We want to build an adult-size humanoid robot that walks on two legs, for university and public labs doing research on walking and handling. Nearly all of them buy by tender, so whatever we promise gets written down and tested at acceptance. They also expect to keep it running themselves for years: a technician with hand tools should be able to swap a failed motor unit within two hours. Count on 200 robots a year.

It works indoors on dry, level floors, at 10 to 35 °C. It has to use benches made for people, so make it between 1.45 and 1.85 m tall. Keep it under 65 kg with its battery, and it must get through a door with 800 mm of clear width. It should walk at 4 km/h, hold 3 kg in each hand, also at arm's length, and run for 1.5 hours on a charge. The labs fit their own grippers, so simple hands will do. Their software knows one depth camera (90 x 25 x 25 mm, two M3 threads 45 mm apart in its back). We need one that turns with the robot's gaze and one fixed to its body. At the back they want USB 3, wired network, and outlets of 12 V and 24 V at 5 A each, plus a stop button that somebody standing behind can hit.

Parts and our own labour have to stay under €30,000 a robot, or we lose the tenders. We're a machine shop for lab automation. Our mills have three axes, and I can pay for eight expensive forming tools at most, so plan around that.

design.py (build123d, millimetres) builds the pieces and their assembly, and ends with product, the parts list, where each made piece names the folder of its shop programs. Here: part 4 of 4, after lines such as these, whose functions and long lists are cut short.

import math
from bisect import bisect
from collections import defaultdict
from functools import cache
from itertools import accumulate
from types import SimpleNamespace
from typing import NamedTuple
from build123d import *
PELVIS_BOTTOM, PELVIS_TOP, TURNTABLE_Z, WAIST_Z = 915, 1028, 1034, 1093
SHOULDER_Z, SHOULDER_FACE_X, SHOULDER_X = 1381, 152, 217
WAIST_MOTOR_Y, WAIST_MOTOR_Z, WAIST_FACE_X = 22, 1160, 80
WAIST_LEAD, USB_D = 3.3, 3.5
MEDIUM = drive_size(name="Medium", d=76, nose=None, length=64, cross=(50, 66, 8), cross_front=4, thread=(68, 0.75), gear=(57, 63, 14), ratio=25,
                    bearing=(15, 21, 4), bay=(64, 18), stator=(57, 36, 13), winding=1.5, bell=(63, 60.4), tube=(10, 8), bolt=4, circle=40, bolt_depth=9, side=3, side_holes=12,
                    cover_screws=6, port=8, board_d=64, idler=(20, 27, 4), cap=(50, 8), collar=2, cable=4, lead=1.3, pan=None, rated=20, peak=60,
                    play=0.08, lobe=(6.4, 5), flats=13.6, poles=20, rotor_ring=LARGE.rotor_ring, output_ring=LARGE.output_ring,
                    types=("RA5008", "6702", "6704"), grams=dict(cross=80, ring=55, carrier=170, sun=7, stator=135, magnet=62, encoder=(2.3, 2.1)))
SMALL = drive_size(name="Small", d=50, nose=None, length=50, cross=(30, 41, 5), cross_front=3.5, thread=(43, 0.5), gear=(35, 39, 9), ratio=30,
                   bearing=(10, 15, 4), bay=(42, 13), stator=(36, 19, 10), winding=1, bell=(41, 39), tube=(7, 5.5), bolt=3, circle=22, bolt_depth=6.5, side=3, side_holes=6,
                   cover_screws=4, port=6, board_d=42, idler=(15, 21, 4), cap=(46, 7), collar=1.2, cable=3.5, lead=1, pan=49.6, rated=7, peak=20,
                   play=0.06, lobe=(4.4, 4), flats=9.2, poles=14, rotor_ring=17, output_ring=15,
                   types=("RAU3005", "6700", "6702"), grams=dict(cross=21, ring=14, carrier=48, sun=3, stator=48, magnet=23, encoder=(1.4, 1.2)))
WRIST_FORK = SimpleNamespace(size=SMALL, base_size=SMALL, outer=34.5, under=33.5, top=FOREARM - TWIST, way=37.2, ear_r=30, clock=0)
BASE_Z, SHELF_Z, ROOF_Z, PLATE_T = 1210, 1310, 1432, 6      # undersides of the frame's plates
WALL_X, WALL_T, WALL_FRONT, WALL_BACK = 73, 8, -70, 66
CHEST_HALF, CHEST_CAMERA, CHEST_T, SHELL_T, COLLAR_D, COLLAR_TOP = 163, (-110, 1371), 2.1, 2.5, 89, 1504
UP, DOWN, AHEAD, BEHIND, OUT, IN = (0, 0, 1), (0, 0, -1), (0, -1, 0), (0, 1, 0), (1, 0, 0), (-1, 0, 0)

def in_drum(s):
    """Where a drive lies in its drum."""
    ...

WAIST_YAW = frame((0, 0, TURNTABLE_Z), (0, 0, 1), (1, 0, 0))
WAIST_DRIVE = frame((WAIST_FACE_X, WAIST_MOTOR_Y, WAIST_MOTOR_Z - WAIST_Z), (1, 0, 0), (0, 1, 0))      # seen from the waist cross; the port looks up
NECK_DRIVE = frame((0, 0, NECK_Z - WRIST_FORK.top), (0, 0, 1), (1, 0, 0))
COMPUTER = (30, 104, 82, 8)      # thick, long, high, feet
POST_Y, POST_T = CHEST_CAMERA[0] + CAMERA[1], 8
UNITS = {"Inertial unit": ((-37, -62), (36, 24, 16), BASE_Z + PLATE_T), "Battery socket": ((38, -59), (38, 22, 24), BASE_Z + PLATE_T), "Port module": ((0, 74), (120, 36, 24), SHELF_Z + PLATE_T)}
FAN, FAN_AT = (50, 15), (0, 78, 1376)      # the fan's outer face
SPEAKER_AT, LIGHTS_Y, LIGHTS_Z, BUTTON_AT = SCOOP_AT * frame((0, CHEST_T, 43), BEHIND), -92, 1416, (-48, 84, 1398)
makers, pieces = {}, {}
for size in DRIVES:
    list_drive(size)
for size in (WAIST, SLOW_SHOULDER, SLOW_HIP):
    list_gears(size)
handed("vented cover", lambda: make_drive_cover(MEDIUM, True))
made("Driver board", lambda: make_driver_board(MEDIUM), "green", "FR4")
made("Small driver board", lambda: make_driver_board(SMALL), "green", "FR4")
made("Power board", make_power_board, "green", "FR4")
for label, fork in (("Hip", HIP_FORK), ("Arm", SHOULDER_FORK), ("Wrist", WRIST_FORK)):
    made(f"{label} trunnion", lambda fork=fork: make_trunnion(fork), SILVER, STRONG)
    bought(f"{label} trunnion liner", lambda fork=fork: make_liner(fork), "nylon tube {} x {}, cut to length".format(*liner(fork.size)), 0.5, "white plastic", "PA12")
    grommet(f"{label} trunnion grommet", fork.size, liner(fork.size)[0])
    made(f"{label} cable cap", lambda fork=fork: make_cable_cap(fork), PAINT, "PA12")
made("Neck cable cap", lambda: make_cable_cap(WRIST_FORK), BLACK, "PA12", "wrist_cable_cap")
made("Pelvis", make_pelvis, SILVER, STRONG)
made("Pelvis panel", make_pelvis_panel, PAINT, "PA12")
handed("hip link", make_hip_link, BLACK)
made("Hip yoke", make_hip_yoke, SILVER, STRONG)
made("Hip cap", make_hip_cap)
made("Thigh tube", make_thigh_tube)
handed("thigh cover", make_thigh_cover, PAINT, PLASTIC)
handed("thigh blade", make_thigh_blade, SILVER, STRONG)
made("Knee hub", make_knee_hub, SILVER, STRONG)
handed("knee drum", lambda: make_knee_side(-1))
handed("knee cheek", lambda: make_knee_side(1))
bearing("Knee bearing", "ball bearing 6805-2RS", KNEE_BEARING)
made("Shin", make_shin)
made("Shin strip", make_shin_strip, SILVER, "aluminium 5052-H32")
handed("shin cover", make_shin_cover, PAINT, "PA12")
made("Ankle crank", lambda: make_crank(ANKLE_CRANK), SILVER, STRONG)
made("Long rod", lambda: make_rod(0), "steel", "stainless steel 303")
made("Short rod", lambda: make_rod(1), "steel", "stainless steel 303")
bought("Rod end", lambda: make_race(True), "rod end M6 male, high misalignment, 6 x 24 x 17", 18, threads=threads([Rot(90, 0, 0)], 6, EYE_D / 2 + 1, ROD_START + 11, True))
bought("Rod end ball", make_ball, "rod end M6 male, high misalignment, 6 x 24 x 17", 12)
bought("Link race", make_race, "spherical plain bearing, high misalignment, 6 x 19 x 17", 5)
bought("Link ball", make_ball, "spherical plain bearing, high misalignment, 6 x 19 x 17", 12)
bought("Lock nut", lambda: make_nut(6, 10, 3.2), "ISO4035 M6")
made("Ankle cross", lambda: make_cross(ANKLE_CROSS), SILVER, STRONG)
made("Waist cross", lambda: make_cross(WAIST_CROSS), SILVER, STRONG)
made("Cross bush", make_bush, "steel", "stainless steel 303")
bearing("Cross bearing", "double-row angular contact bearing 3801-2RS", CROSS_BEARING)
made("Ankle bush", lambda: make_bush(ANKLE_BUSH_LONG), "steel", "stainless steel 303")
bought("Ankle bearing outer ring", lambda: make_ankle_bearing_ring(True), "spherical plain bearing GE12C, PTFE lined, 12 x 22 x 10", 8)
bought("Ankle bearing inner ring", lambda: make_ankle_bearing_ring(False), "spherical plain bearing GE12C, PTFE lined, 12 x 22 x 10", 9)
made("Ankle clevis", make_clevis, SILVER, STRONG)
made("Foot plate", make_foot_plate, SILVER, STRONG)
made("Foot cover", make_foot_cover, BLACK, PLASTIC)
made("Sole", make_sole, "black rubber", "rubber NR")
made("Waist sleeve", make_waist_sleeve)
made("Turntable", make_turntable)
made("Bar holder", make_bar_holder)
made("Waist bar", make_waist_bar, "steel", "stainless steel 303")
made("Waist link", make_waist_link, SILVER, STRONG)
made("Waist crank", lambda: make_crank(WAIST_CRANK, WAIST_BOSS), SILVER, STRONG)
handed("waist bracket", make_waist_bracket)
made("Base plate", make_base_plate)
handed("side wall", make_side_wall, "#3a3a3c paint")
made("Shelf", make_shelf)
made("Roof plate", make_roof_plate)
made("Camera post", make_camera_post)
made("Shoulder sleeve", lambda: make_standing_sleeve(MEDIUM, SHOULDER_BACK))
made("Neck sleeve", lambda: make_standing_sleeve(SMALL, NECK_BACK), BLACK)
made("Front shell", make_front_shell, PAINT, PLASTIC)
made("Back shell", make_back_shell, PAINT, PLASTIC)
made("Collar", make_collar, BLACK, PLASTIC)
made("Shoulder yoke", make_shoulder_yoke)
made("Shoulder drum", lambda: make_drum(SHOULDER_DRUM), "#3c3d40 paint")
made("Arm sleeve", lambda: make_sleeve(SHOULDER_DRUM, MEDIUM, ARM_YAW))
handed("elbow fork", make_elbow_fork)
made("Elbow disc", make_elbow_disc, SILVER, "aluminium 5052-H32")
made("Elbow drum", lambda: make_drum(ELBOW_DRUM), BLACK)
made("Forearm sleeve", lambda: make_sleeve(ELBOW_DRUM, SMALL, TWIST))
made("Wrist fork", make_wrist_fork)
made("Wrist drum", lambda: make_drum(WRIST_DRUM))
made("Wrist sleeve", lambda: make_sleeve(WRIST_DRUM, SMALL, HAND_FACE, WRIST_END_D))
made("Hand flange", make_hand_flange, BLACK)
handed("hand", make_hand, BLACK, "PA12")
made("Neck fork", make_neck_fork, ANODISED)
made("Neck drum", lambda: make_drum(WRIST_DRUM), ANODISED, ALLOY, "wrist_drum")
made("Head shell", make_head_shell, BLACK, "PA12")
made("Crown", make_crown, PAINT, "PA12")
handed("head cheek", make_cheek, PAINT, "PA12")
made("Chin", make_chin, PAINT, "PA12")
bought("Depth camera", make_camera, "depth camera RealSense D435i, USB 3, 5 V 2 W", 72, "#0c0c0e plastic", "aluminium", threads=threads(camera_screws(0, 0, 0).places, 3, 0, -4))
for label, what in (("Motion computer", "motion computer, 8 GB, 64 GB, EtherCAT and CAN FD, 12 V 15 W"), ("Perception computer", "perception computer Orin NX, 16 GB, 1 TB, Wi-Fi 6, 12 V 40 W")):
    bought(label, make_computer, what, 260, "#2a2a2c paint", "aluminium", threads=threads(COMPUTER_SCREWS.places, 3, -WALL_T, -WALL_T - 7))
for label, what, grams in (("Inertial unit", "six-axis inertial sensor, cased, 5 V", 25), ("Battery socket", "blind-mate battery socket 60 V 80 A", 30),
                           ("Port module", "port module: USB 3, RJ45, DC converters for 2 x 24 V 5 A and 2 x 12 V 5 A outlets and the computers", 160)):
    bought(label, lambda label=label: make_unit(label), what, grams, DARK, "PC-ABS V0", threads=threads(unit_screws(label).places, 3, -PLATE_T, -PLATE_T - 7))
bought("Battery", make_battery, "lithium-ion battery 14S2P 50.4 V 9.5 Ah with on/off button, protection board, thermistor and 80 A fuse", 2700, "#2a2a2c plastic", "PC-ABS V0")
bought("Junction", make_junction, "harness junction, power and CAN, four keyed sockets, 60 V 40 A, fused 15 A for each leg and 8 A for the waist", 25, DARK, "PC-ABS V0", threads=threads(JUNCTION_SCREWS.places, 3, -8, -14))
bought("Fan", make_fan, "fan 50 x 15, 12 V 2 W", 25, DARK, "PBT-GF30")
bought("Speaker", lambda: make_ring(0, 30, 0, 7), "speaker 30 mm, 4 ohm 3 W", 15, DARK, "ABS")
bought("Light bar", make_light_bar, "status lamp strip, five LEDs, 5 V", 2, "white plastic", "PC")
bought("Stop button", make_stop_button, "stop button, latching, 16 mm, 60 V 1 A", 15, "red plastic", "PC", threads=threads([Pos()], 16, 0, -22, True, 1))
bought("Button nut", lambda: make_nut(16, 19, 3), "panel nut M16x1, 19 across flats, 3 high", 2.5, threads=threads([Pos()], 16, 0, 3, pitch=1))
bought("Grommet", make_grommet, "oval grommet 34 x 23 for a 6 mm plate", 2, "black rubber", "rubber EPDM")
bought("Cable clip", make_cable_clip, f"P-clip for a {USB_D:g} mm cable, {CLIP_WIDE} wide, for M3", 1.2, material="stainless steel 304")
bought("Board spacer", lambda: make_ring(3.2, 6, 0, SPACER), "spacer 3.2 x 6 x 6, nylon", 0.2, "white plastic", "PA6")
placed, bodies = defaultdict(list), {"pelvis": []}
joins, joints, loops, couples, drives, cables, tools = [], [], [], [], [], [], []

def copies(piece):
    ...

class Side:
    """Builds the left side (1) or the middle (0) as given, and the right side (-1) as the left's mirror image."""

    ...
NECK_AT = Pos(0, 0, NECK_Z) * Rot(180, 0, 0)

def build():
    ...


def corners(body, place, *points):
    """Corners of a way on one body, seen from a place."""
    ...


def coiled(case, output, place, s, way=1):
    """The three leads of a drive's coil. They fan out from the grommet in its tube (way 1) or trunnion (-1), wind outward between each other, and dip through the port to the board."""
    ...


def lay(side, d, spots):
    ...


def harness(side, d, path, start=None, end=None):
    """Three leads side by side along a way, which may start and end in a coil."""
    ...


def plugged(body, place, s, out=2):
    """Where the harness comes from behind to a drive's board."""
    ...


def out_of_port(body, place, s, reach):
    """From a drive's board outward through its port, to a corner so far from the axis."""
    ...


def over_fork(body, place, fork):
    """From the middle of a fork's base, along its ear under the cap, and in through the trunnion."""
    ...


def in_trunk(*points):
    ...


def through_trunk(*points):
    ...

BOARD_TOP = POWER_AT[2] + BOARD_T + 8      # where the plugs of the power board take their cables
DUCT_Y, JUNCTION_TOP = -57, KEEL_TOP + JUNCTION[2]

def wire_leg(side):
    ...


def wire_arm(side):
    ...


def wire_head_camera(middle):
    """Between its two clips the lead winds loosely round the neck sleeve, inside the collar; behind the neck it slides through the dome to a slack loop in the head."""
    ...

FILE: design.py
def wire_up():
    middle, m, s, waist = Side(0), MEDIUM, SMALL, Pos(0, 0, WAIST_Z) * WAIST_DRIVE
    down = lambda x, y, z: through_trunk((x, -34, BOARD_TOP), (x, -34, BOARD_TOP + 15), (x, y, BOARD_TOP + 15), (x, y, z))
    computer, inner = WALL_X - COMPUTER[3] - 10, WALL_X - COMPUTER[3] - COMPUTER[0]
    lay(middle, 7.5, in_trunk(((38, -59, BASE_Z + PLATE_T + 24), UP), ((21, DUCT_Y, SHELF_Z - 4), UP), ((21, -46, BOARD_TOP + 11), BEHIND), ((21, -34, BOARD_TOP), DOWN)))
    top, bottom = BASE_Z - 18, WAIST_MOTOR_Z - 6      # a free loop between the waist drives takes the waist's turning
    harness(middle, WAIST_LEAD, down(0, DUCT_Y - 5, top) + through_trunk((0, 62, top), (0, 62, bottom), (0, 0, bottom), (0, 0, WAIST_Z + 26))
            + corners("turntable", WAIST_YAW, (0, 0, 20), (0, 0, -m.length)) + corners("pelvis", Pos(), (0, 0, JUNCTION_TOP)))
    harness(middle, m.lead, corners("pelvis", Pos(), (0, 14, JUNCTION_TOP), (0, 14, JUNCTION_TOP + 8), (0, m.socket + 2, JUNCTION_TOP + 22)) + plugged("pelvis", WAIST_YAW, m))
    for side in (Side(1), Side(-1)):
        level = WAIST_MOTOR_Z + m.socket + 2
        harness(side, m.lead, down(9, DUCT_Y, level) + through_trunk((9, WAIST_MOTOR_Y, level)) + plugged("trunk", waist, m))
        lay(side, s.cable, in_trunk(((32, 20, BOARD_TOP), UP), ((computer, 20, SHOULDER_Z - COMPUTER[2] / 2), UP)))
        wire_arm(side)
        wire_leg(side)
    reach = s.d / 2 - 1.7
    harness(middle, s.lead, through_trunk((0, 34, BOARD_TOP), (0, 34, BOARD_TOP + 15), (0, reach, ROOF_Z - 10)) + out_of_port("trunk", NECK_DRIVE, s, reach)[::-1])
    harness(middle, s.lead, over_fork("neck fork", NECK_AT, WRIST_FORK), coiled("trunk", "neck fork", NECK_DRIVE, s), coiled("head", "neck fork", NECK_AT * in_drum(s), s, -1))
    wire_head_camera(middle)
    ports = UNITS["Port module"][2] + UNITS["Port module"][1][2]
    lay(middle, 6, in_trunk(((-31, 73, ports), UP), ((-26.5, 53.5, ports + 20), (0.23, -1, 0)), ((-22, 34, ports), DOWN), ((-22, 34, BOARD_TOP), DOWN)))      # port module
    thin = [(((-37, POST_Y, CHEST_CAMERA[1]), BEHIND), ((-computer, -COMPUTER[1] / 2, SHOULDER_Z), BEHIND)),      # chest camera
            (((-37, -62, BASE_Z + PLATE_T + 16), UP), ((-21, DUCT_Y, SHELF_Z), UP), ((-21, -46, BOARD_TOP + 11), BEHIND), ((-21, -34, BOARD_TOP), DOWN)),      # inertial unit
            (((-40, 56, SHELF_Z + 14), AHEAD), ((-computer, 40, SHOULDER_Z - COMPUTER[2] / 2), UP)),      # USB and network of the port module
            (((-inner, -30, SHOULDER_Z + 20), OUT), ((inner, -30, SHOULDER_Z + 20), OUT)),      # network between the computers
            (((20, FAN_AT[1] - FAN[1], FAN_AT[2] - 10), AHEAD), ((20, 34, BOARD_TOP), DOWN)),      # fan
            (((BUTTON_AT[0], BUTTON_AT[1] - 22, BUTTON_AT[2]), AHEAD), ((-26, 53, 1380), DOWN), ((-12, 34, BOARD_TOP), DOWN)),      # stop button
            (((0, LIGHTS_Y + 1.6, LIGHTS_Z), BEHIND), ((computer, -COMPUTER[1] / 2, SHOULDER_Z + 20), BEHIND)),      # lamps
            ((tuple((SPEAKER_AT * Pos(0, 0, 7)).position), BEHIND), ((0, POST_Y + 9, 1340), BEHIND), ((computer, -COMPUTER[1] / 2, SHOULDER_Z - 20), BEHIND))]      # speaker
    for points in thin:
        lay(middle, 3, in_trunk(*points))


def both(**moves):
    return {**left(**moves), **right(**moves)}


def left(**moves):
    return {"left " + name.replace("_", " "): value for name, value in moves.items()}


def right(**moves):
    return {"right " + name.replace("_", " "): value for name, value in moves.items()}


def keyframes(*poses):
    names = sorted({name for pose, _ in poses for name in pose})
    return [{"move": {name: pose.get(name, 0) for name in names}, "seconds": seconds} for pose, seconds in poses]


STRIDE = dict(hip_pitch=-42, hip_yaw=-12, knee=78, upper_ankle=-14, lower_ankle=14, shoulder_pitch=16, shoulder_roll=12, elbow=15)
SWING = dict(shoulder_pitch=-42, shoulder_roll=8, elbow=45)
HOLD = dict(shoulder_pitch=-60, shoulder_roll=8, arm_yaw=10, elbow=30, forearm_twist=20, wrist_pitch=20, hand_twist=-20)
WAVE = dict(shoulder_pitch=-15, shoulder_roll=80, elbow=75, forearm_twist=60, hand_twist=30)

if __name__ == "__main__":
    order = build()
    wire_up()
    assembly = Compound(children=[
        *copies("Large housing"),  # Large housing
        *copies("Large ring nut"),  # Large ring nut
        *copies("Large flange"),  # Large flange
        *copies("Large cable tube"),  # Large cable tube
        *copies("Large rotor shaft"),  # Large rotor shaft
        *copies("Large end shield"),  # Large end shield
        *copies("Large drive cover"),  # Large drive cover
        *copies("Large coil lid"),  # Large coil lid
        *copies("Large tube grommet"),  # Large tube grommet
        *copies("Large stator"),  # Large stator
        *copies("Large rotor"),  # Large rotor
        *copies("Large ring gear"),  # Large ring gear
        *copies("Large planet carrier"),  # Large planet carrier
        *copies("Large sun gear"),  # Large sun gear
        *copies("Large rotor encoder ring"),  # Large rotor encoder ring
        *copies("Large output encoder ring"),  # Large output encoder ring
        *copies("Large output bearing outer ring"),  # Large output bearing outer ring
        *copies("Large output bearing inner ring"),  # Large output bearing inner ring
        *copies("Large rotor bearing outer ring"),  # Large rotor bearing outer ring
        *copies("Large rotor bearing inner ring"),  # Large rotor bearing inner ring
        *copies("Large idler bearing outer ring"),  # Large idler bearing outer ring
        *copies("Large idler bearing inner ring"),  # Large idler bearing inner ring
        *copies("Medium housing"),  # Medium housing
        *copies("Medium ring nut"),  # Medium ring nut
        *copies("Medium flange"),  # Medium flange
        *copies("Medium cable tube"),  # Medium cable tube
        *copies("Medium rotor shaft"),  # Medium rotor shaft
        *copies("Medium end shield"),  # Medium end shield
        *copies("Medium drive cover"),  # Medium drive cover
        *copies("Medium coil lid"),  # Medium coil lid
        *copies("Medium tube grommet"),  # Medium tube grommet
        *copies("Medium stator"),  # Medium stator
        *copies("Medium rotor"),  # Medium rotor
        *copies("Medium ring gear"),  # Medium ring gear
        *copies("Medium planet carrier"),  # Medium planet carrier
        *copies("Medium sun gear"),  # Medium sun gear
        *copies("Medium rotor encoder ring"),  # Medium rotor encoder ring
        *copies("Medium output encoder ring"),  # Medium output encoder ring
        *copies("Medium output bearing outer ring"),  # Medium output bearing outer ring
        *copies("Medium output bearing inner ring"),  # Medium output bearing inner ring
        *copies("Medium rotor bearing outer ring"),  # Medium rotor bearing outer ring
        *copies("Medium rotor bearing inner ring"),  # Medium rotor bearing inner ring
        *copies("Medium idler bearing outer ring"),  # Medium idler bearing outer ring
        *copies("Medium idler bearing inner ring"),  # Medium idler bearing inner ring
        *copies("Small housing"),  # Small housing
        *copies("Small ring nut"),  # Small ring nut
        *copies("Small flange"),  # Small flange
        *copies("Small cable tube"),  # Small cable tube
        *copies("Small rotor shaft"),  # Small rotor shaft
        *copies("Small end shield"),  # Small end shield
        *copies("Small drive cover"),  # Small drive cover
        *copies("Small coil lid"),  # Small coil lid
        *copies("Small tube grommet"),  # Small tube grommet
        *copies("Small stator"),  # Small stator
        *copies("Small rotor"),  # Small rotor
        *copies("Small ring gear"),  # Small ring gear
        *copies("Small planet carrier"),  # Small planet carrier
        *copies("Small sun gear"),  # Small sun gear
        *copies("Small rotor encoder ring"),  # Small rotor encoder ring
        *copies("Small output encoder ring"),  # Small output encoder ring
        *copies("Small output bearing outer ring"),  # Small output bearing outer ring
        *copies("Small output bearing inner ring"),  # Small output bearing inner ring
        *copies("Small rotor bearing outer ring"),  # Small rotor bearing outer ring
        *copies("Small rotor bearing inner ring"),  # Small rotor bearing inner ring
        *copies("Small idler bearing outer ring"),  # Small idler bearing outer ring
        *copies("Small idler bearing inner ring"),  # Small idler bearing inner ring
        *copies("Waist ring gear"),  # Waist ring gear
        *copies("Waist planet carrier"),  # Waist planet carrier
        *copies("Waist sun gear"),  # Waist sun gear
        *copies("Shoulder ring gear"),  # Shoulder ring gear
        *copies("Shoulder planet carrier"),  # Shoulder planet carrier
        *copies("Shoulder sun gear"),  # Shoulder sun gear
        *copies("Hip roll ring gear"),  # Hip roll ring gear
        *copies("Hip roll planet carrier"),  # Hip roll planet carrier
        *copies("Hip roll sun gear"),  # Hip roll sun gear
        *copies("Left vented cover"),  # Left vented cover
        *copies("Right vented cover"),  # Right vented cover
        *copies("Driver board"),  # Driver board
        *copies("Small driver board"),  # Small driver board
        *copies("Power board"),  # Power board
        *copies("Hip trunnion"),  # Hip trunnion
        *copies("Hip trunnion liner"),  # Hip trunnion liner
        *copies("Hip trunnion grommet"),  # Hip trunnion grommet
        *copies("Hip cable cap"),  # Hip cable cap
        *copies("Arm trunnion"),  # Arm trunnion
        *copies("Arm trunnion liner"),  # Arm trunnion liner
        *copies("Arm trunnion grommet"),  # Arm trunnion grommet
        *copies("Arm cable cap"),  # Arm cable cap
        *copies("Wrist trunnion"),  # Wrist trunnion
        *copies("Wrist trunnion liner"),  # Wrist trunnion liner
        *copies("Wrist trunnion grommet"),  # Wrist trunnion grommet
        *copies("Wrist cable cap"),  # Wrist cable cap
        *copies("Neck cable cap"),  # Neck cable cap
        *copies("Pelvis"),  # Pelvis
        *copies("Pelvis panel"),  # Pelvis panel
        *copies("Left hip link"),  # Left hip link
        *copies("Right hip link"),  # Right hip link
        *copies("Hip yoke"),  # Hip yoke
        *copies("Hip cap"),  # Hip cap
        *copies("Thigh tube"),  # Thigh tube
        *copies("Left thigh cover"),  # Left thigh cover
        *copies("Right thigh cover"),  # Right thigh cover
        *copies("Left thigh blade"),  # Left thigh blade
        *copies("Right thigh blade"),  # Right thigh blade
        *copies("Knee hub"),  # Knee hub
        *copies("Left knee drum"),  # Left knee drum
        *copies("Right knee drum"),  # Right knee drum
        *copies("Left knee cheek"),  # Left knee cheek
        *copies("Right knee cheek"),  # Right knee cheek
        *copies("Knee bearing outer ring"),  # Knee bearing outer ring
        *copies("Knee bearing inner ring"),  # Knee bearing inner ring
        *copies("Shin"),  # Shin
        *copies("Shin strip"),  # Shin strip
        *copies("Left shin cover"),  # Left shin cover
        *copies("Right shin cover"),  # Right shin cover
        *copies("Ankle crank"),  # Ankle crank
        *copies("Long rod"),  # Long rod
        *copies("Short rod"),  # Short rod
        *copies("Rod end"),  # Rod end
        *copies("Rod end ball"),  # Rod end ball
        *copies("Link race"),  # Link race
        *copies("Link ball"),  # Link ball
        *copies("Lock nut"),  # Lock nut
        *copies("Ankle cross"),  # Ankle cross
        *copies("Waist cross"),  # Waist cross
        *copies("Cross bush"),  # Cross bush
        *copies("Cross bearing outer ring"),  # Cross bearing outer ring
        *copies("Cross bearing inner ring"),  # Cross bearing inner ring
        *copies("Ankle bush"),  # Ankle bush
        *copies("Ankle bearing outer ring"),  # Ankle bearing outer ring
        *copies("Ankle bearing inner ring"),  # Ankle bearing inner ring
        *copies("Ankle clevis"),  # Ankle clevis
        *copies("Foot plate"),  # Foot plate
        *copies("Foot cover"),  # Foot cover
        *copies("Sole"),  # Sole
        *copies("Waist sleeve"),  # Waist sleeve
        *copies("Turntable"),  # Turntable
        *copies("Bar holder"),  # Bar holder
        *copies("Waist bar"),  # Waist bar
        *copies("Waist link"),  # Waist link
        *copies("Waist crank"),  # Waist crank
        *copies("Left waist bracket"),  # Left waist bracket
        *copies("Right waist bracket"),  # Right waist bracket
        *copies("Base plate"),  # Base plate
        *copies("Left side wall"),  # Left side wall
        *copies("Right side wall"),  # Right side wall
        *copies("Shelf"),  # Shelf
        *copies("Roof plate"),  # Roof plate
        *copies("Camera post"),  # Camera post
        *copies("Shoulder sleeve"),  # Shoulder sleeve
        *copies("Neck sleeve"),  # Neck sleeve
        *copies("Front shell"),  # Front shell
        *copies("Back shell"),  # Back shell
        *copies("Collar"),  # Collar
        *copies("Shoulder yoke"),  # Shoulder yoke
        *copies("Shoulder drum"),  # Shoulder drum
        *copies("Arm sleeve"),  # Arm sleeve
        *copies("Left elbow fork"),  # Left elbow fork
        *copies("Right elbow fork"),  # Right elbow fork
        *copies("Elbow disc"),  # Elbow disc
        *copies("Elbow drum"),  # Elbow drum
        *copies("Forearm sleeve"),  # Forearm sleeve
        *copies("Wrist fork"),  # Wrist fork
        *copies("Wrist drum"),  # Wrist drum
        *copies("Wrist sleeve"),  # Wrist sleeve
        *copies("Hand flange"),  # Hand flange
        *copies("Left hand"),  # Left hand
        *copies("Right hand"),  # Right hand
        *copies("Neck fork"),  # Neck fork
        *copies("Neck drum"),  # Neck drum
        *copies("Head shell"),  # Head shell
        *copies("Crown"),  # Crown
        *copies("Left head cheek"),  # Left head cheek
        *copies("Right head cheek"),  # Right head cheek
        *copies("Chin"),  # Chin
        *copies("Depth camera"),  # Depth camera
        *copies("Motion computer"),  # Motion computer
        *copies("Perception computer"),  # Perception computer
        *copies("Inertial unit"),  # Inertial unit
        *copies("Battery socket"),  # Battery socket
        *copies("Port module"),  # Port module
        *copies("Battery"),  # Battery
        *copies("Junction"),  # Junction
        *copies("Fan"),  # Fan
        *copies("Speaker"),  # Speaker
        *copies("Light bar"),  # Light bar
        *copies("Stop button"),  # Stop button
        *copies("Button nut"),  # Button nut
        *copies("Grommet"),  # Grommet
        *copies("Cable clip"),  # Cable clip
        *copies("Board spacer"),  # Board spacer
        *copies("Flat screw M3x12"),  # Flat screw M3x12
        *copies("Cap screw M2x5"),  # Cap screw M2x5
        *copies("Flat screw M3x8"),  # Flat screw M3x8
        *copies("Flat screw M4x12"),  # Flat screw M4x12
        *copies("Flat screw M4x10"),  # Flat screw M4x10
        *copies("Cap screw M4x8"),  # Cap screw M4x8
        *copies("Cap screw M4x22"),  # Cap screw M4x22
        *copies("Button screw M6x22"),  # Button screw M6x22
        *copies("Dowel 6x14"),  # Dowel 6x14
        *copies("Cap screw M5x20"),  # Cap screw M5x20
        *copies("Cap screw M4x16"),  # Cap screw M4x16
        *copies("Button screw M6x25"),  # Button screw M6x25
        *copies("Cap screw M4x14"),  # Cap screw M4x14
        *copies("Flat screw M4x14"),  # Flat screw M4x14
        *copies("Cap screw M3x12"),  # Cap screw M3x12
        *copies("Cap screw M3x10"),  # Cap screw M3x10
        *copies("Cap screw M3x14"),  # Cap screw M3x14
        *copies("Cap screw M4x12"),  # Cap screw M4x12
        *copies("Flat screw M3x6"),  # Flat screw M3x6
        *copies("Tapping screw 2.9x22"),  # Tapping screw 2.9x22
        *copies("Cap screw M3x18"),  # Cap screw M3x18
        *copies("Cap screw M3x8"),  # Cap screw M3x8
        *copies("Tapping screw 2.9x9.5"),  # Tapping screw 2.9x9.5
        *copies("Flat screw M3x14"),  # Flat screw M3x14
        *copies("Flat screw M3x10"),  # Flat screw M3x10
        *copies("Cap screw M6x25"),  # Cap screw M6x25
        *copies("Cap screw M6x20"),  # Cap screw M6x20
        *copies("Flat screw M4x8"),  # Flat screw M4x8
        *copies("Cap screw M6x30"),  # Cap screw M6x30
        *copies("Dowel 8x20"),  # Dowel 8x20
        *copies("Button screw M3x6"),  # Button screw M3x6
    ])
    product = {
        "name": "LimX Oli humanoid robot, walking biped",
        "yearly": 200,

        "pieces": pieces, "bodies": bodies, "joins": joins, "joints": joints, "loops": loops, "couples": couples,
        "drives": drives, "tools": tools, "order": order, "balances": True,
        # Rails. Battery: 50.4 V, 80 A for 10 s, through its button, fuse and socket and a 7.5 cable to the power board.
        # Drive rail: 50.4 V, 20 A steady and 60 A peak, switched on the power board; the stop button's two leads open its gate supply and so cut all drives.
        # Computer rail: 12 V 8 A and sensor rail: 5 V 3 A, from the converters of the port module (fused 15 A; cable 6, of 6 x 0.75 mm2), back through the power board.
        # Every drive has its own driver board, with the motor's three phases and thermistor and the read heads of both encoder rings; there are no brakes.
        # Each harness carries the drive rail and CAN from board to board, as three loose, fine-stranded FEP leads: plus, minus and the twisted CAN pair.
        #   3.3 (4 mm2) through the waist to the junction; from there 1.3 (0.5 mm2, fused 8 A) to waist yaw, and 1.7 (1 mm2, fused 15 A) to each hip pitch, hip roll, hip yaw, knee and both ankle drives;
        #   1.3 (fused 8 A) to each waist drive; 1.3 (fused 8 A) to each shoulder pitch, shoulder roll, arm yaw and elbow, then 1 (0.25 mm2) to forearm twist, wrist pitch and hand twist;
        #   1 (fused 3 A) to neck yaw and neck pitch.
        # Head camera: a USB 3 cable of its own (3.5, with its 5 V) from the perception computer, outside the neck's drives.
        # Chest camera and the port module's USB and network: perception computer, which a network cable joins to the motion computer.
        # Inertial unit: 5 V and serial, by the power board to the motion computer. Lamps and speaker: motion computer. Fan: 12 V, power board.
        # A harness is drawn without its plugs, the braided sleeve over its fixed runs, the ties at each socket, the motors' leads and the 120 ohm plugs at the two far ends of each bus
        "cables": cables,
        "show": keyframes(({**left(**STRIDE), **right(**SWING), "waist yaw": 10, "neck yaw": -10}, 0.7),
                          ({**right(**STRIDE), **left(**SWING), "waist yaw": -10, "neck yaw": 10}, 1.0),
                          ({**both(**HOLD, waist=-12), "neck pitch": 20}, 1.1),
                          ({**both(**HOLD), **left(elbow=60, hip_roll=14, hip_yaw=20, upper_ankle=8, lower_ankle=8, waist=6), **right(elbow=60, waist=-6), "waist yaw": 45, "neck yaw": 25}, 1.1),
                          ({**right(**WAVE, arm_yaw=-70, wrist_pitch=-25, hip_roll=10), **left(shoulder_roll=8), "neck yaw": -25, "neck pitch": -10}, 1.0),
                          ({**right(**WAVE, arm_yaw=-100, wrist_pitch=25), **left(shoulder_roll=8), "neck yaw": -15}, 0.4),
                          ({}, 0.9)),
        "spec": {"grams": 55000, "size": [None, None, 1650], "volts": 50.4, "watts": 320, "run_hours": 1.5},
    }
